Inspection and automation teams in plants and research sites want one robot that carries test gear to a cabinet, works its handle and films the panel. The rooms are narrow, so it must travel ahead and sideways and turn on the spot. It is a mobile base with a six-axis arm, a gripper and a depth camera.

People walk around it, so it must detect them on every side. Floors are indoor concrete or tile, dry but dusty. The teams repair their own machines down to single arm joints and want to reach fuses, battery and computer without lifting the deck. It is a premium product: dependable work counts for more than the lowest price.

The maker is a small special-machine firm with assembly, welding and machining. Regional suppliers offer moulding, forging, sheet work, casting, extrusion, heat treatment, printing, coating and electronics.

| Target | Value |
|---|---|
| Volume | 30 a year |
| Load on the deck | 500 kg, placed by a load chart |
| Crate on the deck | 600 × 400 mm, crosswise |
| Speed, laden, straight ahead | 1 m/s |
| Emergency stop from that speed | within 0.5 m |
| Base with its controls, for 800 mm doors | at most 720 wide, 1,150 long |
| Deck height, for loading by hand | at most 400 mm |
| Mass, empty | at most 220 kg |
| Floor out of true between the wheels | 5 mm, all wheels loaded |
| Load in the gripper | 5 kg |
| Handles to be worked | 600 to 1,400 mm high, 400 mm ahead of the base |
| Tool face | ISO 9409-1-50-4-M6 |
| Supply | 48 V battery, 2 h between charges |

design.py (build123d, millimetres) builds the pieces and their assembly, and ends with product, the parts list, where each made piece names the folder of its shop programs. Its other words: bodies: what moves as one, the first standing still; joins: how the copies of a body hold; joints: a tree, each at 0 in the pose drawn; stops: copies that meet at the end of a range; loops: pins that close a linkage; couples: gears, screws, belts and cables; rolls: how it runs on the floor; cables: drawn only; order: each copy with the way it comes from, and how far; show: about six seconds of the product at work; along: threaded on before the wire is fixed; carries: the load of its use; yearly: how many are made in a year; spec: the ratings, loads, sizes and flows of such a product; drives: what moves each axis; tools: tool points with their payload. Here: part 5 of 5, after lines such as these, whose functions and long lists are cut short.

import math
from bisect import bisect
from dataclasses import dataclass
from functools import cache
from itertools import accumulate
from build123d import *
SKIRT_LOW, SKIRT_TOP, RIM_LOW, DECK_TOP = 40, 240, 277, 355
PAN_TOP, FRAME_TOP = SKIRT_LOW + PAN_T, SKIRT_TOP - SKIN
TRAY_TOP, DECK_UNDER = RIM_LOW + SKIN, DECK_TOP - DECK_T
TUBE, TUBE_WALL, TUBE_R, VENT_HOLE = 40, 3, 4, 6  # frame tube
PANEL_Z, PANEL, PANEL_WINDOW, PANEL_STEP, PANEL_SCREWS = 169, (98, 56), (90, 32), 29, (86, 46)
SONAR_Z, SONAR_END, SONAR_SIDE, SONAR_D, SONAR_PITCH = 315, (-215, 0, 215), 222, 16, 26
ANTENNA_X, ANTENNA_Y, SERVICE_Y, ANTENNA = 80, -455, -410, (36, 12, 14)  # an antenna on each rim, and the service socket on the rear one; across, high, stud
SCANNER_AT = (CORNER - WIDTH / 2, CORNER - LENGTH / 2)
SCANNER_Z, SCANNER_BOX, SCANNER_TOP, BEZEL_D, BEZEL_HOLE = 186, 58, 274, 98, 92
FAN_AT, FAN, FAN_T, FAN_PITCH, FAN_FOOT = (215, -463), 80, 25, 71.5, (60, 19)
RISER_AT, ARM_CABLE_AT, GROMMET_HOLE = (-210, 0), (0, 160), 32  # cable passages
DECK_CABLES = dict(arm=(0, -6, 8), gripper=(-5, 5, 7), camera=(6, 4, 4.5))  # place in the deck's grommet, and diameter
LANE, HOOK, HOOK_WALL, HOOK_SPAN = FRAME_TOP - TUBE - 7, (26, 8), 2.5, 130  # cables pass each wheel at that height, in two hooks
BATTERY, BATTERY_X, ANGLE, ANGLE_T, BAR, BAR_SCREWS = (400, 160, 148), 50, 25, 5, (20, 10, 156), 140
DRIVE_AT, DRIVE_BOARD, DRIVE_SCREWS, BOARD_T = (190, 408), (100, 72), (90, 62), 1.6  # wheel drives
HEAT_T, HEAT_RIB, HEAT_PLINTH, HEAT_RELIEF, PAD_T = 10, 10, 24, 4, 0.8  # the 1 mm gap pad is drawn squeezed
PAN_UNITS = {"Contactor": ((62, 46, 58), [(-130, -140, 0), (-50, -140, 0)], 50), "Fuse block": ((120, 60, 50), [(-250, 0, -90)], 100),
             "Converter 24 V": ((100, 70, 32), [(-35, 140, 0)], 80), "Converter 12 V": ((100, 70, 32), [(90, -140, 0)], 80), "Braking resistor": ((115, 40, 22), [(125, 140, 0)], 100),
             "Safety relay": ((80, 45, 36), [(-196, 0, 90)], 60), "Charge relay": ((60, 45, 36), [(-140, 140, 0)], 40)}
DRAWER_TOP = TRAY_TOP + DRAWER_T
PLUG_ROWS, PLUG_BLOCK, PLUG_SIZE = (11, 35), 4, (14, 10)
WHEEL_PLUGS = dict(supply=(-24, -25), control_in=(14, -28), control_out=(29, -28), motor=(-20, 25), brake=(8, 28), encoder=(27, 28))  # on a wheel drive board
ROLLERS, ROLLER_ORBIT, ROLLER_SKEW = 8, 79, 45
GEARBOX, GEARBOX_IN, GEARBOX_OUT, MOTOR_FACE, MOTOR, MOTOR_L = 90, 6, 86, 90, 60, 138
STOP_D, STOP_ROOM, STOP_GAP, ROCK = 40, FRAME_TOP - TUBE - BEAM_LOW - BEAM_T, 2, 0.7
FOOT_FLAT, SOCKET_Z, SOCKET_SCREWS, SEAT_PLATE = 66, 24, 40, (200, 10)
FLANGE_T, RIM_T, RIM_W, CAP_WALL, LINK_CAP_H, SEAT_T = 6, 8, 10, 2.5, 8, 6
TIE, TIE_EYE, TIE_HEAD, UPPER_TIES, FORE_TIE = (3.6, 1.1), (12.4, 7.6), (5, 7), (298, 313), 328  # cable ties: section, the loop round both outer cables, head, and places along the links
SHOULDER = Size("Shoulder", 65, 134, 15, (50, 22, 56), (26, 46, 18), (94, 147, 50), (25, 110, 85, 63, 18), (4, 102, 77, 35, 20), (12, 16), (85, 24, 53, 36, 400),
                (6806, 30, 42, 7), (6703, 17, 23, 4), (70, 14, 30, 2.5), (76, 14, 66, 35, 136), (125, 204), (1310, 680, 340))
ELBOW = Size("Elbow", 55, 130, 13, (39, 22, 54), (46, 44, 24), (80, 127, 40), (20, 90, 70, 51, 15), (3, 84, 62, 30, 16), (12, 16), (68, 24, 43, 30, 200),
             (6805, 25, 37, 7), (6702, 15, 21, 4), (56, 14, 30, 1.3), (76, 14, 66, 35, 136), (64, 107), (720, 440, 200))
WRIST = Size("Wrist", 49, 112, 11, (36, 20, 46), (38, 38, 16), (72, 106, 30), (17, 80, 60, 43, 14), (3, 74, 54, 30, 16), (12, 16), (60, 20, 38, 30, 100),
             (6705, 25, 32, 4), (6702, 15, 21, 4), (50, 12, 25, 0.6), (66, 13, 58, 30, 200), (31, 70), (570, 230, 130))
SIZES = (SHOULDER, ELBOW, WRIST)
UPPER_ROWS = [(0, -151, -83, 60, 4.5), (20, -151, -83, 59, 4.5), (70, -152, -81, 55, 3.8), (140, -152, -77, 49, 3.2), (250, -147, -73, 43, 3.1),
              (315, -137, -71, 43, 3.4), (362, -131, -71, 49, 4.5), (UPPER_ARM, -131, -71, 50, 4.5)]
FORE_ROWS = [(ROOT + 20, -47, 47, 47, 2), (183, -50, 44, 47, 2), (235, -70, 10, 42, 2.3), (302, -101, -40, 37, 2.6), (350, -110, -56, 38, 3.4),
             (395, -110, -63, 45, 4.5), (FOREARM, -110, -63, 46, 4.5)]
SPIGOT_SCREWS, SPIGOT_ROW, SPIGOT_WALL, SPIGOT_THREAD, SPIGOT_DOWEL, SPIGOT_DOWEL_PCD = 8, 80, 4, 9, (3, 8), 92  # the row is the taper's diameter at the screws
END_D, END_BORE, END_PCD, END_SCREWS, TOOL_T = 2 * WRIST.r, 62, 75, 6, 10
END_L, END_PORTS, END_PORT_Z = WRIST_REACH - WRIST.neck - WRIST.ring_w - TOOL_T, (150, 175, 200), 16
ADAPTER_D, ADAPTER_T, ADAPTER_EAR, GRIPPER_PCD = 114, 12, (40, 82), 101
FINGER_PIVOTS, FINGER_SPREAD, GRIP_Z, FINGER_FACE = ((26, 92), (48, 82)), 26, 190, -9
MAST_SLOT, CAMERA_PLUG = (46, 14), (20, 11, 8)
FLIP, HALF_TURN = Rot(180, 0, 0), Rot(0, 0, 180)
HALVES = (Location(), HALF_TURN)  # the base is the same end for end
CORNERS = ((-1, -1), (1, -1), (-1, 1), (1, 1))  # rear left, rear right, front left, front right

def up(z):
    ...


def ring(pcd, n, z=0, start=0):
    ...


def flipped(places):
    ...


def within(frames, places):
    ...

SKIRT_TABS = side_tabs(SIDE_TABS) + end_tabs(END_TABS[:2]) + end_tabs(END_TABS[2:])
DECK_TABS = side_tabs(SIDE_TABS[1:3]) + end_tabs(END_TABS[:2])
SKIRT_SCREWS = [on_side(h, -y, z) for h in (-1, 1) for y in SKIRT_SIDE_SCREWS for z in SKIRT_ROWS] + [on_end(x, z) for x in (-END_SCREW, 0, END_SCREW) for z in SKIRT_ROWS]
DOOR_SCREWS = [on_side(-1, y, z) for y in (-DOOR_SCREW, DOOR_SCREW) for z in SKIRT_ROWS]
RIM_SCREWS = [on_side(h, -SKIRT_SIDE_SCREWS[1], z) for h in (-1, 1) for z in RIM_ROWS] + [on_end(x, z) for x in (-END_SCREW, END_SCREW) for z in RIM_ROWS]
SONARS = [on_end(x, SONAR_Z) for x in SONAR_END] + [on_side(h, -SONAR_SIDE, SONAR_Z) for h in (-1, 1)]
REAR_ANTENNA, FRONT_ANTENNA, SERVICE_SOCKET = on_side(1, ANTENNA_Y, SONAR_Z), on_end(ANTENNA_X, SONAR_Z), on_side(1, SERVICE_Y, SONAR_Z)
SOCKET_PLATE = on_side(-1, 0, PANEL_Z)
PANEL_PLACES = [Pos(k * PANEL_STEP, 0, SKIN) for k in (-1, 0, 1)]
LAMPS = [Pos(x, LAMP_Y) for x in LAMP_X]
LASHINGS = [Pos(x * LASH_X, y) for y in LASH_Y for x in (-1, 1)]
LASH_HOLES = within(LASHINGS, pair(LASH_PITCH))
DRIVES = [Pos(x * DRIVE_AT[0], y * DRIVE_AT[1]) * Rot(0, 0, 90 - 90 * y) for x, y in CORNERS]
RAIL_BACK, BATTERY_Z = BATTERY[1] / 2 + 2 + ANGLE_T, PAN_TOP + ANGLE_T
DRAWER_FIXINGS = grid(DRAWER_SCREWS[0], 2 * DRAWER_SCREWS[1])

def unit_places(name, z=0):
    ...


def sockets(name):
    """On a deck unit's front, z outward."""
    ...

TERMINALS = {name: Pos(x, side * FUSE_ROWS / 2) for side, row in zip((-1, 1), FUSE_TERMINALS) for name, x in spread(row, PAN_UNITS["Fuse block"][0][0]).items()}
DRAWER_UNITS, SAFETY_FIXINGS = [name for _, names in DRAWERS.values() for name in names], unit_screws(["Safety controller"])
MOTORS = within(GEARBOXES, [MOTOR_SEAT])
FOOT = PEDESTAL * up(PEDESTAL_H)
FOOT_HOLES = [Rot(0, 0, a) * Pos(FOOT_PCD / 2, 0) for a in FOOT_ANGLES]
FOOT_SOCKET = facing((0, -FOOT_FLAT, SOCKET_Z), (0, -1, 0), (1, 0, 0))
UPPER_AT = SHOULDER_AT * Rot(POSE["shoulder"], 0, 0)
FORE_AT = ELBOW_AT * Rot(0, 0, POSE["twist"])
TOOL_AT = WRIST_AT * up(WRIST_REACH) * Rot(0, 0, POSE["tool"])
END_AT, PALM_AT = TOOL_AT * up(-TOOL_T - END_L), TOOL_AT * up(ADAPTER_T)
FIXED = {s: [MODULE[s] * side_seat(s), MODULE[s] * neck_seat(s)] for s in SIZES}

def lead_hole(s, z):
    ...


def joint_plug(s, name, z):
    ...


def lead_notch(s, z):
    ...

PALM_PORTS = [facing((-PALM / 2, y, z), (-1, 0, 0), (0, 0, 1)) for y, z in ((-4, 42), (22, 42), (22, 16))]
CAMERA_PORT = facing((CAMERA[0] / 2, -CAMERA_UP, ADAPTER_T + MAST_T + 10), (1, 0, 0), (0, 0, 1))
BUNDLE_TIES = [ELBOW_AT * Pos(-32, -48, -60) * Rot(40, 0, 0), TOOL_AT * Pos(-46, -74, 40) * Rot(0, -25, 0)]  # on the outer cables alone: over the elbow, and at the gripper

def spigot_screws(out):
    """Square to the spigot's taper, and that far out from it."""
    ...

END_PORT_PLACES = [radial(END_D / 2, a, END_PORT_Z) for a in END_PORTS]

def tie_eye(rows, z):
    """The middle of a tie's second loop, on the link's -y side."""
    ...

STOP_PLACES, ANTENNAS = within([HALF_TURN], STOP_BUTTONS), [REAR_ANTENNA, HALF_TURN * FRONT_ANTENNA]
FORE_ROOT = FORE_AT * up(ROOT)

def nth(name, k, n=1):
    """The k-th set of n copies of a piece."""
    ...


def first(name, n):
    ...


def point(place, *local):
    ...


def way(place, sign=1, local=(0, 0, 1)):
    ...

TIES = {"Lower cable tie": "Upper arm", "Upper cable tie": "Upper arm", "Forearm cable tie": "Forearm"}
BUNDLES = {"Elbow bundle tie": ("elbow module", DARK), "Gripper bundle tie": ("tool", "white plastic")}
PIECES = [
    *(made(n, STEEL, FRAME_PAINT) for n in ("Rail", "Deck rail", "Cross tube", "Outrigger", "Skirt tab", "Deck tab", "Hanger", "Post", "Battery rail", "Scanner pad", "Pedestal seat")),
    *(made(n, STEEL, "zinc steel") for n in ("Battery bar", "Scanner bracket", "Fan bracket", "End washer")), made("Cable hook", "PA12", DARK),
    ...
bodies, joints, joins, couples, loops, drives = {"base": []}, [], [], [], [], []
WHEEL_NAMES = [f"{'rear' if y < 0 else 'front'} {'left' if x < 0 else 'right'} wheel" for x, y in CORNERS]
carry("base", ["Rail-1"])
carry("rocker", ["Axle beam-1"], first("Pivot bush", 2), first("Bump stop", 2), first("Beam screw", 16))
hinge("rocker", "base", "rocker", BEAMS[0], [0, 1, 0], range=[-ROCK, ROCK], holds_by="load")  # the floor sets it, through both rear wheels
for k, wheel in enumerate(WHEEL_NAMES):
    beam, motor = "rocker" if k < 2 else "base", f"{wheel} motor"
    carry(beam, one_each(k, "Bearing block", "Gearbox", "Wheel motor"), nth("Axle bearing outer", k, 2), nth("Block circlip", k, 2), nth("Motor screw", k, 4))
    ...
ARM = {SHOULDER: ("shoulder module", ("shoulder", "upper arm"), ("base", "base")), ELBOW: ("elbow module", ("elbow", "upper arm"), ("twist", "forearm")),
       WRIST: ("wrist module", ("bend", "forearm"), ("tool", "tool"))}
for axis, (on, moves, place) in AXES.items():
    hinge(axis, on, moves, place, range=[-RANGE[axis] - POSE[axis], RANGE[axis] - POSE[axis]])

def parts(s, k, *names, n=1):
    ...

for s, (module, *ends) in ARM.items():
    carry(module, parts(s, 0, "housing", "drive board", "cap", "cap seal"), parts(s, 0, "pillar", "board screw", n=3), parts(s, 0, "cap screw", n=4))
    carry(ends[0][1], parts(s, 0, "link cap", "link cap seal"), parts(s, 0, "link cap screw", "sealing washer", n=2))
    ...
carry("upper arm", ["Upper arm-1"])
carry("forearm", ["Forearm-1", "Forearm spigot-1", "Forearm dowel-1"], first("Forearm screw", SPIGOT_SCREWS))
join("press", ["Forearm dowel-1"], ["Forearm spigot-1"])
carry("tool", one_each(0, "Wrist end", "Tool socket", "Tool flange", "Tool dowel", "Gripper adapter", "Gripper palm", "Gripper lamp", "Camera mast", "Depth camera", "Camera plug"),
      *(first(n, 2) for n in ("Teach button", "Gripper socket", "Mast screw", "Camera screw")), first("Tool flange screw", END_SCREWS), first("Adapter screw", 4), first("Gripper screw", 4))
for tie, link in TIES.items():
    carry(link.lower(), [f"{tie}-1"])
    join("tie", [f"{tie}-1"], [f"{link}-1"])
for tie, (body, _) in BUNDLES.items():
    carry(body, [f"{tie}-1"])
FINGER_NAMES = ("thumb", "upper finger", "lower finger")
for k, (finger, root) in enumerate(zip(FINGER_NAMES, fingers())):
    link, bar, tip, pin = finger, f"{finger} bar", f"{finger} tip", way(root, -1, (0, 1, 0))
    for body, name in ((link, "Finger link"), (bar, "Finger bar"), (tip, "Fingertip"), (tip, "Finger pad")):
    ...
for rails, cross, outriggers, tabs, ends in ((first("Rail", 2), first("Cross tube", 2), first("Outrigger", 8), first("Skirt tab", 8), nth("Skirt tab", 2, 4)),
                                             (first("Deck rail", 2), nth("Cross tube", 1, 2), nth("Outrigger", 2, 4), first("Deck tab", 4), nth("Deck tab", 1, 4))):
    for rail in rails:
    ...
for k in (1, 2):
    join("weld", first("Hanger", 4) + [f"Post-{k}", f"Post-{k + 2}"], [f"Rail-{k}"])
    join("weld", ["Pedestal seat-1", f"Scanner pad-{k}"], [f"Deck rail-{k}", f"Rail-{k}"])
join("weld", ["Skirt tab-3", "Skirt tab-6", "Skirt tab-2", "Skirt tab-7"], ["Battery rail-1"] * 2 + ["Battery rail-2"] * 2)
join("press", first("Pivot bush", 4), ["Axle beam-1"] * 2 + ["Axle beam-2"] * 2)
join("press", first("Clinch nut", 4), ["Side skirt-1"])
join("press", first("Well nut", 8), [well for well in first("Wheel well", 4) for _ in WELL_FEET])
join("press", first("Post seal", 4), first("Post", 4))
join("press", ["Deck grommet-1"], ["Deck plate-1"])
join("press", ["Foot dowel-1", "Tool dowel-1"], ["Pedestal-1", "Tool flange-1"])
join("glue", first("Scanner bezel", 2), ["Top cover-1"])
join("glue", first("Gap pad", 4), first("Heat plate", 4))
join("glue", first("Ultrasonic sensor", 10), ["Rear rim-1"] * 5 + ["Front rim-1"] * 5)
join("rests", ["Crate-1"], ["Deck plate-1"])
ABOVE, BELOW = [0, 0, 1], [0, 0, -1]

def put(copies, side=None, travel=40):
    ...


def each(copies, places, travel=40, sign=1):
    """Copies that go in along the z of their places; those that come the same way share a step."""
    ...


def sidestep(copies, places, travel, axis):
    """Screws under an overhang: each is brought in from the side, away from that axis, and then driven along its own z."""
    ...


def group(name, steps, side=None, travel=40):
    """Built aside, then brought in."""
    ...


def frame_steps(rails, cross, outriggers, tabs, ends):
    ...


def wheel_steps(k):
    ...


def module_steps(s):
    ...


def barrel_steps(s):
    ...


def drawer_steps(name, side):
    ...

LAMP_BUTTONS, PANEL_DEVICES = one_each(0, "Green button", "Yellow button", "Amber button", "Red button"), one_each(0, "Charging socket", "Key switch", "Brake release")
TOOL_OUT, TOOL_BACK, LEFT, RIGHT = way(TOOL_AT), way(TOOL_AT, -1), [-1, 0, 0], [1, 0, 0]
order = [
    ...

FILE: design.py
    # Isolator, fuses and the battery's plug lie behind the side skirt, which swings aside on its leads; the battery slides out through the door
    put(["Battery bar-1"], ABOVE, 20), put(first("Bar screw", 2), ABOVE, 20), put(["Battery-1"], RIGHT, 480), put(["Battery bar-2"], RIGHT, 60), put(nth("Bar screw", 1, 2), ABOVE, 20),
    *group("top cover", [put(["Top cover-1"]), put(LAMP_BUTTONS + first("Scanner bezel", 2) + ["Grommet-1"], ABOVE), put(first("Panel nut", 4), BELOW)], ABOVE, 160),
    put(first("Top cover screw", len(SKIRT_TABS)), ABOVE, 20), put(first("Post seal", 4), ABOVE, 110),
    # Once the wheels are on, an end skirt comes off with its sides sprung 5 mm outward
    put(["End skirt-1"], [0, -1, 0], 420), put(["End skirt-2"], [0, 1, 0], 420), put(["Battery door-1"], RIGHT),
    *group("side skirt", [put(["Side skirt-1"]), put(first("Clinch nut", 4), RIGHT, 10), put(["Socket plate-1"], LEFT), put(first("Socket plate screw", 4), LEFT, 20),
                          put(PANEL_DEVICES, LEFT), put([f"Panel nut-{k}" for k in (5, 6, 7)], RIGHT)], LEFT, 60),
    *each(first("Skirt screw", 2 * len(SKIRT_SCREWS + DOOR_SCREWS)), within(HALVES, SKIRT_SCREWS) + within(HALVES, DOOR_SCREWS), 20),
    *(step for k in range(4) for step in wheel_steps(k)),
    *group("deck", [
        *frame_steps(first("Deck rail", 2), nth("Cross tube", 1, 2), nth("Outrigger", 2, 4), first("Deck tab", 4), nth("Deck tab", 1, 4)), put(["Pedestal seat-1"], ABOVE),
        put(["Deck plate-1"], ABOVE), put(first("Deck screw", len(DECK_TABS)), ABOVE, 20), put(["Deck grommet-1"], ABOVE, 20),
        put(first("Lashing eye", len(LASHINGS)), ABOVE), put(first("Lashing screw", len(LASH_HOLES)), ABOVE, 20),
        put(["Pedestal-1"], ABOVE), put(first("Pedestal screw", 4), BELOW), put(["Foot dowel-1"], ABOVE, 20),
        *group("tray", [put(["Deck tray-1"]), put(["Grommet-2", "Safety controller-1"], ABOVE), put(first("Safety controller screw", 2), BELOW, 20)], BELOW, 70),
        put(first("Tray screw", len(DECK_TABS)), BELOW, 20),
        *drawer_steps("Computer drawer", [0, -1, 0]), *drawer_steps("Controller drawer", [0, 1, 0]), put(first("Drawer screw", len(DRAWER_FIXINGS)), BELOW, 20)], ABOVE, 90),
    put(first("Post screw", 4), ABOVE),
    # The deck's leads are laid along its open sides and plugged in at its open ends and front left corner, each socket within 90 of the edge. The rims' own leads are plugged with the rim 80 short of home.
    # For service a rim comes off the same way; a drawer's leads are unplugged at its front, and a short key frees it from the slot
    *group("rear rim", [put(["Rear rim-1"]), *each(first("Ultrasonic sensor", 5), SONARS, 20, -1), put(["Antenna-1", "Service socket-1"], RIGHT), put(["Panel nut-11", "Panel nut-12"], LEFT)], [0, -1, 0], 520),
    *group("front rim", [put(["Front rim-1"]), *each(nth("Ultrasonic sensor", 1, 5), within([HALF_TURN], SONARS), 20, -1), *each([*first("Stop button", 2), "Antenna-2"], [*STOP_PLACES, ANTENNAS[1]]),
                         *each([f"Panel nut-{k}" for k in (8, 9, 10)], [*STOP_PLACES, ANTENNAS[1]], 40, -1)], [0, 1, 0], 520),
    *each(first("Rim screw", 2 * len(RIM_SCREWS)), within(HALVES, RIM_SCREWS), 20),
    *group("shoulder", [*module_steps(SHOULDER), put(["Foot-1"], BELOW), put(parts(SHOULDER, 1, "output screw", n=SHOULDER.screws[1]), BELOW, 80), put(["Arm socket-1"], [0, -1, 0]),
                        put(first("Arm socket screw", 2), [0, -1, 0], 25)], ABOVE),
    *sidestep(first("Foot screw", 4), within([FOOT], FOOT_HOLES), 58, FOOT), put(["Arm plug-1"], [0, -1, 0]),
    put(["Upper arm-1"], way(FIXED[SHOULDER][0], -1)), *barrel_steps(SHOULDER),
    *group("elbow", module_steps(ELBOW), way(FIXED[ELBOW][0])), *barrel_steps(ELBOW),
    *group("spigot", [put(["Forearm spigot-1"]), put(["Forearm dowel-1"], way(FORE_AT), 20)], way(FORE_AT)), put(parts(ELBOW, 1, "output screw", n=ELBOW.screws[1]), way(FORE_AT)),
    put(["Forearm-1"], way(FORE_AT)), *each(first("Forearm screw", SPIGOT_SCREWS), within([FORE_ROOT], spigot_screws(SPIGOT_WALL)), 20),
    *group("wrist", module_steps(WRIST), way(FIXED[WRIST][0])), *barrel_steps(WRIST),
    put(["Wrist end-1"], TOOL_OUT), put(parts(WRIST, 1, "output screw", n=WRIST.screws[1]), TOOL_OUT), *each(["Tool socket-1", *first("Teach button", 2)], within([END_AT], END_PORT_PLACES), 15),
    put(["Tool flange-1"], TOOL_OUT), put(first("Tool flange screw", END_SCREWS) + ["Tool dowel-1"], TOOL_OUT, 20), put(["Gripper adapter-1"], TOOL_OUT), put(first("Adapter screw", 4), TOOL_OUT, 25),
    *group("camera", [put(["Camera mast-1"]), put(["Depth camera-1", "Camera plug-1"], TOOL_OUT), put(first("Camera screw", 2), TOOL_BACK, 15)], TOOL_OUT), put(first("Mast screw", 2), TOOL_OUT, 20),
    put(["Gripper palm-1", "Gripper lamp-1", *first("Gripper socket", 2), *(c for n in ("Finger link", "Finger bar", "Fingertip", "Finger pad") for c in first(n, 3))], TOOL_OUT),
    *sidestep(first("Gripper screw", 4), within([TOOL_AT], flipped(ring(GRIPPER_PCD, 4, 0, 45))), 22, TOOL_AT),
    *({"put": [f"{tie}-1"], "in_place": "tied"} for tie in TIES | BUNDLES), put(["Crate-1"], ABOVE),
]

# ---------------------------------------------------------------- product: electrics; cables inside the covers
# Rails
#   48 V, 80 A: battery to fuse block, by a red and a black lead. These and the contactors' loop are single cores; every other cable has its own return.
#       The key works the battery's enable input: at off, the pack's own switch drops every rail. A plugged-in charger wakes the pack too.
#   48 V charge, 16 A (2 x 2.5 mm2): fuse block, charge relay, socket. The socket is dead until the charger's pilot closes the relay, and the pilot holds the stop.
#   48 V drive bus: through both contactors in series and back to the fuse block, which feeds each wheel drive board (10 A rated, 20 A peak, 2 x 1.5 mm2),
#       the arm (20 A, 2 x 2.5 mm2 as far as the wrist's board) and the braking resistor. On a board it reaches nothing but the bridges, and the tool's fuse.
#   48 V ahead of the contactors, live through a stop: both converters, and the safety relay, whose two groups of contacts send these rails (3 A fuses) to the wheel boards and to the arm:
#       KEEP, never switched: the arm controller's logic, and on each board 3.3 V (150 mA) for controller, CAN transceiver and encoders.
#       STO, through both channels: on each board 12 V (150 mA) for the gate drivers, and an interlock switch in series with its brakes. If the rail, its fuse or a core fails,
#           no bridge behind it can switch and their brakes close, whatever the firmware does. Each board reads the rail back, and its report stops the others.
#       BRAKE, through both channels: all ten brake coils (0.15 A each). Without it every brake closes, whatever the motors feed back and the firmware does.
#       PUSH, to the wheel boards only: a signal that stands in for the computer's release.
#   24 V, 10 A: converter to safety controller, and on to network switch, gripper, scanners, relay and contactor coils and buttons; both fans hang on the converter.
#   12 V, 12 A: converter to computer, whose 5 V (3 A) feeds inertial unit, ultrasonic sensors and depth camera.
# Drivers and inputs
#   Wheel motors, brakes and encoders: the wheel drive board beside each, by a motor, a brake and an encoder lead. One control cable (KEEP, STO, BRAKE, PUSH, two returns, CAN)
#       chains the four to the safety relay, where the computer's CAN joins it.
#   Arm motors, brakes and encoders: the two-axis board of each module, by three leads a joint. The trunk (drive bus, KEEP, STO, BRAKE, return, CAN) runs from the
#       arm controller to the plug on the foot, and through every cable tube from board to board. The tool socket (48 V and CAN) has a 2 A fuse on the wrist's board,
#   Each motor has a 100 V three-phase bridge with a shunt and its amplifier in each leg, and an MR30 plug (15 A, 30 A peak); each brake a switch with a diode across the coil.
#   Gripper (24 V, 1.5 A, passed through the arm controller): by the light outer cable. Depth camera: computer, by the dark one.
#   Missions and programs come by WLAN: the network switch has the radio, and a lead to an antenna outside each rim. A pendant or laptop plugs into the service socket.
#   Stop buttons, key switch, brake release and scanners: safety controller. A stop button drops STO, BRAKE and both contactors at once: laden, the base stops from 1 m/s in 0.3 m.
#       A scanner first has the drives stop under control, which takes 1.02 s laden from 1 m/s, and drops the same after 1.2 s, at rest. Controllers, encoders and gripper stay on.
#       At that speed its field reaches 1.7 m, enough for the whole delay and a stop by the brakes after it.
#   Key at "push": the contactors stay open and the arm's brakes closed. One press of the brake release gives the wheels STO, BRAKE and PUSH for 30 s, so both hands are free;
#       a second press, the key or a stop button ends it. It needs no computer or bus, and a charger stands in for a flat battery. Over 0.3 m/s each board brakes by its motor.
#   Key at "free arm": the wheels' STO and BRAKE are dead, and their brakes hold. The arm's drives stay on and carry its weight, and while a teach button on the wrist is held,
#       it follows that hand at 0.25 m/s at most. No brake of the arm opens unless its motor has taken the load.
cables, TIGHT = [], 3.2
RUN, OVER = TRAY_TOP + PLUG_ROWS[0], DECK_UNDER - TUBE - 5  # leads lie over the tray and cross each other just under the deck's frame; their ties are not drawn


def cable(d, *runs, finish="black rubber", bend=TIGHT):
    """A cable through runs of (body, place, corners). Corners are rounded to bend diameters above the deck and tightly below it, or as far as their legs allow."""
    stops = [(body, (place * Pos(*c)).position) for body, place, corners in runs for c in corners]
    legs = [b[1] - a[1] for a, b in zip(stops, stops[1:])]
    turns = [0, *(math.tan(math.radians(a.get_angle(b)) / 2) for a, b in zip(legs, legs[1:])), 0]
    room = [leg.length / max(a + b, 1e-6) for leg, a, b in zip(legs, turns, turns[1:])]
    through = [(*stops[0], legs[0])]
    for k in range(1, len(legs)):
        body, corner = stops[k]
        back = turns[k] * min((bend if corner.Z > DECK_TOP else TIGHT) * d, room[k - 1], room[k])
        through += [(body, corner - legs[k - 1].normalized() * back, legs[k - 1]), (body, corner + legs[k].normalized() * back, legs[k])]
    through = [a for a, b in zip(through, [*through[1:], (*stops[-1],)]) if (a[1] - b[1]).length > 0.5] + [(*stops[-1], legs[-1])]
    cables.append({"d": d, "finish": finish, "through": [[body, [round(v, 2) for v in at], [round(v, 4) for v in to.normalized()]] for body, at, to in through]})


def on_base(*corners):
    return "base", Location(), corners


def wire(d, *corners, **more):
    cable(d, on_base(*corners), **more)


def rise(name, x, z, k=0):
    """Up from a terminal on top of a unit on the belly pan."""
    return [point(unit_places(name, at)[k], x, 0, 0) for at in (PAN_TOP + PAN_UNITS[name][0][2], z)]


def fused(terminal, z):
    """The same from the fuse block."""
    return [point(unit_places("Fuse block", at)[0] * TERMINALS[terminal]) for at in (PAN_TOP + PAN_UNITS["Fuse block"][0][2], z)]


def beside_battery(y, start, end):
    """Joins two ends by a run across the base."""
    (x0, _, z0), (x1, _, z1) = start[-1], end[-1]
    return [*start, (x0, y, z0), (x1, y, z1), *back(end)]


def beside_rail(x, start, end):
    """Joins two ends by a run along the deck."""
    (_, y0, z0), (_, y1, z1) = start[-1], end[-1]
    return [*start, (x, y0, z0), (x, y1, z1), *back(end)]


def leave(name, plug, out, z=RUN):
    """From a socket of a deck unit, that far out from its front and to that height."""
    place = unit_places(name, DRAWER_TOP if name in DRAWER_UNITS else TRAY_TOP)[0] * sockets(name)[plug]
    return [point(place, 0, 0, PLUG_BLOCK), (*point(place, 0, 0, out)[:2], z)]


def to_safety(plug, lane, y, z=RUN):
    """From that y along one of the lanes in the left bay, and into the safety controller."""
    socket, corner = leave("Safety controller", plug, 19.5 + 5.5 * lane, z)
    return [(corner[0], y, z), corner, socket]


def riser(k, low):
    """Up through both grommets, in the middle or in one of eight places round it, and outward over the tray."""
    place, (r, top, out) = Pos(*RISER_AT) * Rot(0, 0, 45 * (k - 1) if k else 22.5), (9, RUN + 7, 33) if k else (0, RUN + 24, 55)
    return [point(place, r, 0, low), point(place, r, 0, top), point(place, out, 0, RUN)]


def behind(place, *depths):
    """Straight back from a device in a cover."""
    return [point(place, 0, 0, -depth) for depth in depths]


def from_drive(k, plug, z):
    return [point(DRIVES[k], *WHEEL_PLUGS[plug], at) for at in (PAN_TOP + HEAT_T + BOARD_T, z)]


def back(corners):
    return corners[::-1]


POWER_X, BUS_X, SCAN_X, THIN_X, AISLE, PAST_AXLE = 174.5, 180.5, 186, 190.5, 140, 385  # side by side in the hooks, between rail and wheel well
RED, SIGNAL = "#b0281e rubber", "grey rubber"
BATTERY_PLUG = (BATTERY_X - BATTERY[0] / 2 - 12, BATTERY_Z + BATTERY[2] - 40)
NEAR, FAR = 92, 110  # runs beside the battery

for terminal, finish in (("plus", RED), ("minus", "black rubber")):
    stud, (x, y, z) = fused(terminal, BATTERY_PLUG[1])
    wire(8, stud, (x, y - 10, z), (BATTERY_PLUG[0], y - 10, z), finish=finish)
wire(8, *beside_battery(-NEAR, fused("to contactors", 120), rise("Contactor", 10, 127, 1)), finish=RED)
wire(8, *rise("Contactor", -10, 128, 1), *back(rise("Contactor", 10, 128)), finish=RED)
wire(8, *beside_battery(-NEAR, fused("from contactors", 133), rise("Contactor", -10, 133)), finish=RED)
wire(9, *beside_battery(NEAR, fused("charge", 123), rise("Charge relay", 13, 123)), finish=RED)
wire(9, *rise("Charge relay", -13, PANEL_Z), (-226, NEAR, PANEL_Z), *behind(SOCKET_PLATE * PANEL_PLACES[0], 76, 34), finish=RED)
wire(3, *beside_battery(FAR, rise("Charge relay", 0, 92), rise("Safety relay", 27, 92)))  # pilot
wire(4, *fused("relay", 108), *back(rise("Safety relay", 18, 108)), finish=RED)
wire(5, *beside_battery(NEAR, fused("24 V", 133), rise("Converter 24 V", -8, 133)), finish=RED)
wire(5, *beside_battery(-NEAR, fused("12 V", 142), rise("Converter 12 V", -30, 142)), finish=RED)
wire(5, *beside_battery(NEAR, fused("resistor", 141), rise("Braking resistor", 0, 141)), finish=RED)
wire(8, *fused("arm", 115), *beside_rail(198, riser(0, 140), leave("Arm controller", "supply", 50)), finish=RED)
wire(4, *rise("Safety relay", 0, 105), *beside_rail(206, riser(1, 125), leave("Arm controller", "control", 58)), finish=SIGNAL)
wire(4, *rise("Safety relay", 8, 105), *riser(2, 125), *to_safety("relay", 0, 200))  # both channels
wire(4, *beside_battery(NEAR, rise("Converter 24 V", -30, 148), back(riser(3, 148) + to_safety("supply", 1, 170))), finish=RED)
wire(4, *beside_battery(-NEAR, rise("Converter 12 V", 0, 150), back(riser(7, 184))), (RISER_AT[0], -437, RUN), *back(leave("Computer", "supply", 27)), finish=RED)
wire(3, *back(to_safety("switch supply", 5, -444)), *back(leave("Network switch", "supply", 34)), finish=RED)
wire(3, *back(to_safety("gripper", 0, 442)), *back(leave("Arm controller", "24 V", 32)), finish=RED)
wire(3, *rise("Safety relay", -27, 92), (-196, -NEAR, 92), (-130, -NEAR, 80), (-130, -AISLE + 21, 80))  # contactor coils
wire(3, (-109, -AISLE, 70), (-71, -AISLE, 70))

for k, (x, y) in enumerate(CORNERS):
    row, level = (FAR, 158) if x > 0 else (FAR + 12, 149)
    start = fused(WHEEL_NAMES[k].removesuffix(" wheel"), level)
    wire(6, *start, (start[1][0], y * row, level), (x * POWER_X, y * row, level), (x * POWER_X, y * 168, LANE), (x * POWER_X, y * PAST_AXLE, LANE), *back(from_drive(k, "supply", 120)), finish=RED)
    for plug, d, along, z in (("motor", 6, 55, 0), ("brake", 2.5, 55, 7), ("encoder", 4, 18, 0)):
        socket = MOTORS[k].position + Vector(x * (MOTOR / 2 + 8), y * (MOTOR_L - along), z)
        cable(d, on_base(*from_drive(k, plug, socket.Z)), ("rocker" if y < 0 else "base", Pos(socket), [(x * 24, 0, 0), (0, 0, 0)]), finish="orange rubber" if plug == "motor" else SIGNAL)
wire(4, *rise("Safety relay", -8, 105), *riser(8, 125), (-187, -430, RUN), *back(leave("Computer", "CAN", 20)), finish=SIGNAL)
wire(6, *rise("Safety relay", -18, 105), (-196, -70, 162), (-196, -100, 162), (BUS_X, -100, 162), (BUS_X, -165, LANE), (BUS_X, -PAST_AXLE, LANE), *back(from_drive(1, "control_in", 130)), finish=SIGNAL)
wire(6, *from_drive(1, "control_out", 160), *back(from_drive(0, "control_in", 160)), finish=SIGNAL)
wire(6, *from_drive(0, "control_out", 130), (-BUS_X, -PAST_AXLE, LANE), (-BUS_X, PAST_AXLE, LANE), *back(from_drive(2, "control_in", 130)), finish=SIGNAL)
wire(6, *from_drive(2, "control_out", 160), *back(from_drive(3, "control_in", 160)), finish=SIGNAL)
wire(4, *from_drive(3, "control_out", 130), (BUS_X, PAST_AXLE, LANE), (BUS_X, 165, LANE), (BUS_X, 100, BATTERY_PLUG[1]), (-190, 100, BATTERY_PLUG[1]), (-190, 25, BATTERY_PLUG[1]),
     (BATTERY_PLUG[0], 25, BATTERY_PLUG[1]), finish=SIGNAL)

FAN_LEAD = [(THIN_X, -PAST_AXLE, LANE), (150, -440, 160), (150, FAN_AT[1] - FAN_T / 2, 160), (FAN_AT[0] - FAN / 2, FAN_AT[1] - FAN_T / 2, 160)]
cable(2.5, on_base(*rise("Converter 24 V", 8, LANE + 5), (-THIN_X, AISLE, LANE + 5), (-THIN_X, -130, LANE + 5), (THIN_X, -130, LANE + 5), (THIN_X, -170, LANE)), ("base", HALVES[0], FAN_LEAD))
cable(2.5, on_base(*rise("Converter 24 V", 16, LANE - 10), (-140, AISLE + 12, LANE + 5), (-THIN_X, AISLE + 12, LANE + 5), (-THIN_X, 175, LANE)), ("base", HALVES[1], FAN_LEAD))
SCANNER_LEAD = [(SCANNER_AT[0], SCANNER_AT[1] + SCANNER_BOX / 2, LANE), (SCANNER_AT[0], -388, LANE), (-SCAN_X, -375, LANE), (-SCAN_X, -AISLE + 10, LANE)]
cable(5, ("base", HALVES[0], SCANNER_LEAD), on_base((-SCAN_X, -60, LANE), *riser(6, LANE), *to_safety("rear scanner", 4, -23)), finish=SIGNAL)
cable(5, ("base", HALVES[1], SCANNER_LEAD), on_base((SCAN_X, NEAR, LANE - 8), (-216, NEAR, LANE - 8), *riser(4, LANE - 8), *to_safety("front scanner", 2, 120)), finish=SIGNAL)

KEY_PLUG, RELEASE_PLUG = (SOCKET_PLATE * p * up(-34) for p in PANEL_PLACES[1:])
LAMP_PLUGS = within([up(SKIRT_TOP - 34)], LAMPS)
wire(3, point(KEY_PLUG, 0, 4, 0), *riser(5, PANEL_Z + 4), *to_safety("key", 3, 20))
wire(3, point(KEY_PLUG), point(KEY_PLUG, 0, 0, -12), point(RELEASE_PLUG, 0, 0, -12), point(RELEASE_PLUG))
wire(3, point(KEY_PLUG, 0, -5, 0), point(KEY_PLUG, 0, -5, -25), (-225, 18, PANEL_Z - 5), (BATTERY_PLUG[0], 18, PANEL_Z - 5))  # enable
wire(3, point(RELEASE_PLUG, 0, 5, 0), point(RELEASE_PLUG, 0, 5, -16), (-THIN_X - 8, -AISLE + 45, LANE), (-THIN_X, -AISLE + 5, LANE + 3), (-THIN_X, -350, LANE + 3),
     point(LAMP_PLUGS[0], -4, 0, -20), point(LAMP_PLUGS[0], -4, 0, 0))
for a, b in zip(LAMP_PLUGS, LAMP_PLUGS[1:]):
    wire(3, point(a, 4, 0, 0), point(a, 4, 0, -14), point(b, -4, 0, -14), point(b, -4, 0, 0))
wire(4, *back(to_safety("end stop", 1, 445, OVER)), (40, 445, OVER), *behind(STOP_PLACES[0], 55, 34), finish="yellow rubber")
wire(4, *back(to_safety("side stop", 2, 476, OVER)), (240, 476, OVER), *behind(STOP_PLACES[1], 60, 34), finish="yellow rubber")

# The middle sensor of each rim feeds the others. Their links dip under the rails, far enough in to let the rim draw off
FRONT_FEED = beside_rail(219, leave("Computer", "front sonars", 39, OVER), [(0, 455, OVER)])[:-1]
for half, feed, level in zip(HALVES, (leave("Computer", "rear sonars", 45, SONAR_Z + 15), FRONT_FEED), (SONAR_Z + 15, OVER)):
    cable(3, on_base(*feed), ("base", half * SONARS[1], [(0, level - SONAR_Z, -45), (0, 0, -26), (0, 0, -13.6)]), finish=SIGNAL)
    for hand, corner, side in ((-1, SONARS[0], SONARS[3]), (1, SONARS[2], SONARS[4])):
        dip = [(hand * x, z - SONAR_Z, -64) for x, z in ((12, SONAR_Z), (100, SONAR_Z), (122, OVER), (174, OVER))]
        cable(3, ("base", half * SONARS[1], [(hand * 12, 0, -13.6), *dip]), ("base", half * corner, [(-hand * 12, 0, -64), (-hand * 12, 0, -13.6)]), finish=SIGNAL)
        cable(3, ("base", half * corner, [(0, 0, -13.6), (0, 0, -26), (0, 20, -45)]), ("base", half * side, [(0, 20, -45), (0, 0, -26), (0, 0, -13.6)]), finish=SIGNAL)
wire(5, *leave("Computer", "switch", 48, SONAR_Z + 5), (10, -458, SONAR_Z - 10), *back(leave("Network switch", "computer", 48, RUN + 3)), finish=SIGNAL)
wire(5, *beside_rail(213, leave("Network switch", "arm", 22), leave("Arm controller", "switch", 65)), finish=SIGNAL)
wire(5, *back(to_safety("switch", 6, -451)), *back(leave("Network switch", "safety", 41)), finish=SIGNAL)
wire(3, *leave("Computer", "inertial", 16, SONAR_Z + 6), (65, -426, SONAR_Z + 6), (65, -315, SONAR_Z + 6), *back(leave("Inertial unit", "computer", 30)))
wire(3, *beside_rail(225, leave("Network switch", "front antenna", 28), [(-40, 462, OVER)]), *behind(ANTENNAS[1], 38, ANTENNA[2]))
wire(3, *leave("Network switch", "rear antenna", 45), (230, ANTENNA_Y, RUN), *behind(ANTENNAS[0], 36, ANTENNA[2]))
wire(5, *leave("Network switch", "service", 35), (240, -445, RUN), *behind(SERVICE_SOCKET, 60, 34), finish=SIGNAL)


def through_deck(name, lane, start, top):
    """From a deck unit along that lane, under the rail, through the cable's own hole in the grommet and up."""
    x, y = (a + b for a, b in zip(ARM_CABLE_AT, DECK_CABLES[name]))
    return beside_rail(lane, start, [(x, y, z) for z in (top, DECK_TOP + 3, DECK_UNDER - 3, start[-1][2])])


cable(DECK_CABLES["arm"][2], on_base(*through_deck("arm", 188, leave("Arm controller", "arm", 41), 500)), ("base", FOOT * FOOT_SOCKET, [(0, -42, 104), (0, 0, 104), (0, 0, 72)]), finish="#55585c rubber")


# In the arm the trunk has no jacket: its cores are loose, finely stranded and FEP-insulated, and their XT30 and Nano-Fit plugs pass the tubes one at a time.
# They take up the base's and the tool's two turns in a slack coil, in the foot and in the wrist end, and the twist's along the forearm.
CORES = (("power", 2.6, (-1.5, -2), -2.5, RED), ("power", 2.6, (-1.5, 2), 2.5, "black rubber"), ("control", 3, (2, 0), 0, SIGNAL))  # socket, diameter, place in a tube and in the plug
LEAD_RISE = 22  # over a board
NOTCH_LANES = dict(zip([f"{joint}_{plug}" for joint in ("side", "neck") for plug in ("motor", "encoder", "brake")], (Pos(p.position) for p in ring(7.4, 6, 0, 90))))


def plug_run(s, plug, pin=0, lane=None):
    """Over a module's board into its socket; with a lane, up through that place in the notch first."""
    face = s.board_z + BOARD_T
    notch = [point(lead_notch(s, face) * lane, x, 0, z) for x, z in ((0, -6), (0, 2), (-12, LEAD_RISE - 6))] if lane else []
    return ARM[s][0], FIXED[s][0], [*notch, *(point(joint_plug(s, plug, face), 0, pin, z) for z in (LEAD_RISE, 0))]


def side_trunk(s, plug, at, pin):
    """Out of the link, along the side joint's cable tube, through the board and over into its socket."""
    return [(ARM[s][0], FIXED[s][0], [(*at, -s.ring_w - FLANGE_T - s.web), (*at, s.board_z + BOARD_T + LEAD_RISE)]), plug_run(s, f"side_{plug}", pin)]


def neck_trunk(s, plug, at, pin):
    return [(ARM[s][0], FIXED[s][1], [(*at, -s.ring_w - FLANGE_T - s.web), (*at, s.reader + 7)]), plug_run(s, f"neck_{plug}", pin, Pos(*at))]


def reverse(runs):
    return [(body, place, back(corners)) for body, place, corners in back(runs)]


def middle(rows, at):
    return [((x0 + x1) / 2 + at[0], at[1], z) for z, x0, x1, *_ in rows]


def coil(turns, start, radii, heights):
    """A slack coil about z, from the first radius and height to the last."""
    n = round(8 * turns)
    return [point(Rot(0, 0, start + 45 * k), radii[0] + (radii[1] - radii[0]) * k / n, 0, heights[0] + (heights[1] - heights[0]) * k / n) for k in range(n + 1)]


for k, (plug, d, at, pin, finish) in enumerate(CORES):
    row = SOCKET_Z + 3 * (k - 1)
    cable(d, ("base", FOOT, [(0, -FOOT_FLAT, row), *coil(2.5, -90, (42, 16), (row, row + 22))]), *neck_trunk(SHOULDER, plug, at, pin), finish=finish)
    cable(d, *reverse(side_trunk(SHOULDER, plug, at, pin)), ("upper arm", UPPER_AT, middle(UPPER_ROWS[:1] + UPPER_ROWS[3:6] + UPPER_ROWS[-1:], at)), *side_trunk(ELBOW, plug, at, pin), finish=finish)
    cable(d, *reverse(neck_trunk(ELBOW, plug, at, pin)), ("forearm", FORE_AT, middle(FORE_ROWS[1:5] + FORE_ROWS[-1:], at)), *side_trunk(WRIST, plug, at, pin), finish=finish)
cable(3, *reverse(neck_trunk(WRIST, "control", (0, 0), 0)),
      ("tool", END_AT, [*coil(2, END_PORTS[0] - 45, (10, 22), (END_PORT_Z, END_PORT_Z)), *(point(END_PORT_PLACES[0], 0, 0, z) for z in (-20, -11))]), finish=SIGNAL)
for a, b in zip(END_PORT_PLACES, END_PORT_PLACES[1:]):
    for row in (-1.5, 1.5):
        cable(1.2, ("tool", END_AT, [point(a, row, 0, -11), point(a, row, 0, -18), point(b, row, 0, -18), point(b, row, 0, -11)]))
for s in SIZES:
    rim, reader = s.brake[0] / 2, ring(s.encoder_d - 9, 1, s.reader + BOARD_T + 2.5, 330)[0]
    for joint, place, clear in zip(("side", "neck"), FIXED[s], (s.reader + 6, s.reader + 7)):
        for plug, d, finish, corners in (("motor", s.screw, "orange rubber", [point(lead_hole(s, z)[0], 0.8, 0, 0) for z in (s.rear - 1, clear)]), ("encoder", 2, SIGNAL, [point(reader), point(reader, 0, 0, 4)]),
                                         ("brake", 2, SIGNAL, [(0, -rim, s.back + 5), (0, -rim - 5, s.back + 5), (0, -rim - 5, clear)])):
            past_pillar = [(6, -12, clear)] * (joint == "neck" and plug == "motor")
            cable(d, (ARM[s][0], place, corners + past_pillar), plug_run(s, f"{joint}_{plug}", 0, NOTCH_LANES[f"{joint}_{plug}"]), finish=finish)

# Gripper and camera cables hang outside the arm in slack loops; the camera's spare length lies coiled on the deck.
# The ties hold them on both links, and leave 890, 600 and 580 free between deck, upper arm, forearm and gripper. From this pose that lets the base turn 200 degrees each way,
# so the arm faces all of its deck, the twist 120, the bend 100 and the tool 180. The controller keeps to these while the cables are fitted; the ranges are the bare arm's
UPPER_EYES, FORE_EYE = [UPPER_AT * tie_eye(UPPER_ROWS, z) for z in UPPER_TIES], FORE_AT * tie_eye(FORE_ROWS, FORE_TIE)
# A bow of slack lies over the wrist, for the tool's turn: its corners and their headings
WRIST_BOW = [("forearm", (-86, 638, 992), -30), ("wrist module", (26, 696, 1008), -30), ("wrist module", (22, 762, 1003), 45), ("wrist module", (-46, 772, 1001), 50)]
OUTER_RUNS = [("base", Location(), [(-45, 203, 495), (-46, 210, 562), (-45, 190, 611)]), ("shoulder module", Location(), [(-35, 147, 655), (-20, 82, 702), (-20, 42, 758), (-20, 68, 808)]),
              ("upper arm", Location(), [(-35, 115, 838), (-70, 161, 866), (-112, 200, 900), (-130, 226, 958)]), ("upper arm", UPPER_EYES[0], [(-2, 0, -28)]), ("upper arm", UPPER_EYES[1], [(1.5, 0, 24)]),
              ("upper arm", Location(), [(-68, 208, 1134), (-42, 208, 1184)]), ("elbow module", BUNDLE_TIES[0], [(0, 0, -24), (0, 0, 30)]), ("elbow module", Location(), [(-35, 343, 1210)]),
              ("forearm", Location(), [(-45, 444, 1172), (-45, 496, 1130), (-52, 532, 1066)]), ("forearm", FORE_EYE, [(0, 0, -22), (0, 0, 16)]),
              *((body, Pos(at) * Rot(0, 0, heading), [(0, 0, 0)]) for body, at, heading in WRIST_BOW), ("tool", BUNDLE_TIES[1], [(0, 0, -30), (0, 0, 24)])]


def outer_runs(aside):
    return [(body, place * Pos(aside, 0), corners) for body, place, corners in OUTER_RUNS]


COIL_AT, COIL_R, BALL_AT, BALL_R = (-145, 350), 58, (-135, 362, 425), 50
COIL = [point(Pos(*COIL_AT, DECK_TOP + 3 + 0.45 * k) * Rot(0, 0, -90 - 45 * k), COIL_R - 9 * (k // 8 % 3) + 5, 0, 0) for k in range(65)]
BALL = [point(Pos(*BALL_AT) * Rot(0, 0, 200 + 4 * k) * Rot(0, 45 - 45 * k, 0), BALL_R - 3 * (k // 8 % 2), 0, 0) for k in range(40)]
cable(DECK_CABLES["gripper"][2], on_base(*through_deck("gripper", 178, leave("Arm controller", "gripper", 32), 400)), *outer_runs(-2.4),
      ("tool", PALM_AT * PALM_PORTS[1], [(62, -42, 42), (20, -22, 74), (0, 0, 52), (0, 0, 12)]), finish="#8fb4c8 rubber", bend=12)
cable(DECK_CABLES["camera"][2], on_base(*through_deck("camera", 200, leave("Computer", "camera", 33, OVER), 385), (-10, 192, 385), (-60, 205, DECK_TOP + 3), *COIL, *BALL, (-110, 270, 385), (-38, 205, 400)),
      *outer_runs(3.6), ("tool", TOOL_AT * CAMERA_PORT, [(72, -64, -75), (62, -58, -10), (10, -52, 44), (0, 0, 50), (0, 0, CAMERA_PLUG[0])]), finish="#1c1e24 rubber", bend=16)

product = {
    "name": "Omnidirectional mobile manipulator",
    "yearly": 30,
    "pieces": {name: piece for entry in PIECES for name, piece in entry.items()},
    "bodies": bodies,
    "joins": joins,
    "joints": joints,
    "stops": [{"joint": "rocker", "at": at, "between": [f"Bump stop-{k}", f"Rail-{k}"]} for k, at in ((1, ROCK), (2, -ROCK))],
    "loops": loops,
    "couples": couples,
    "drives": drives,
    "rolls": {"along": [0, 1, 0], "wheels": [[wheel, *nth("Roller tread", k, ROLLERS)] for k, wheel in enumerate(WHEEL_NAMES)]},
    "tools": [{"on": "Gripper palm-1", "at": point(PALM_AT, 0, 0, GRIP_Z), "payload_kg": 5}],
    "carries": [{"on": ["Deck plate-1"], "newtons": 4900}],
    "cables": cables,
    "order": order,
    "show": [
        {"move": {"roll": 300}, "seconds": 1.2},
        {"move": {"shoulder": -14, "elbow": 20, "twist": 14, "bend": -6}, "seconds": 1},
        {"move": dict.fromkeys(FINGER_NAMES, 50), "seconds": 0.6},
        {"move": {"tool": 90}, "seconds": 1},
        {"move": dict.fromkeys(FINGER_NAMES, 0), "seconds": 0.5},
        {"move": {"base": -70, "shoulder": 20, "elbow": 35, "twist": 45, "bend": -55, "tool": 0}, "seconds": 1.7},
    ],
    "spec": {"size": [None, None, None], "grams": 195000, "volts": 48, "mates": [["Tool flange-1", "PCD 50"]]},
}
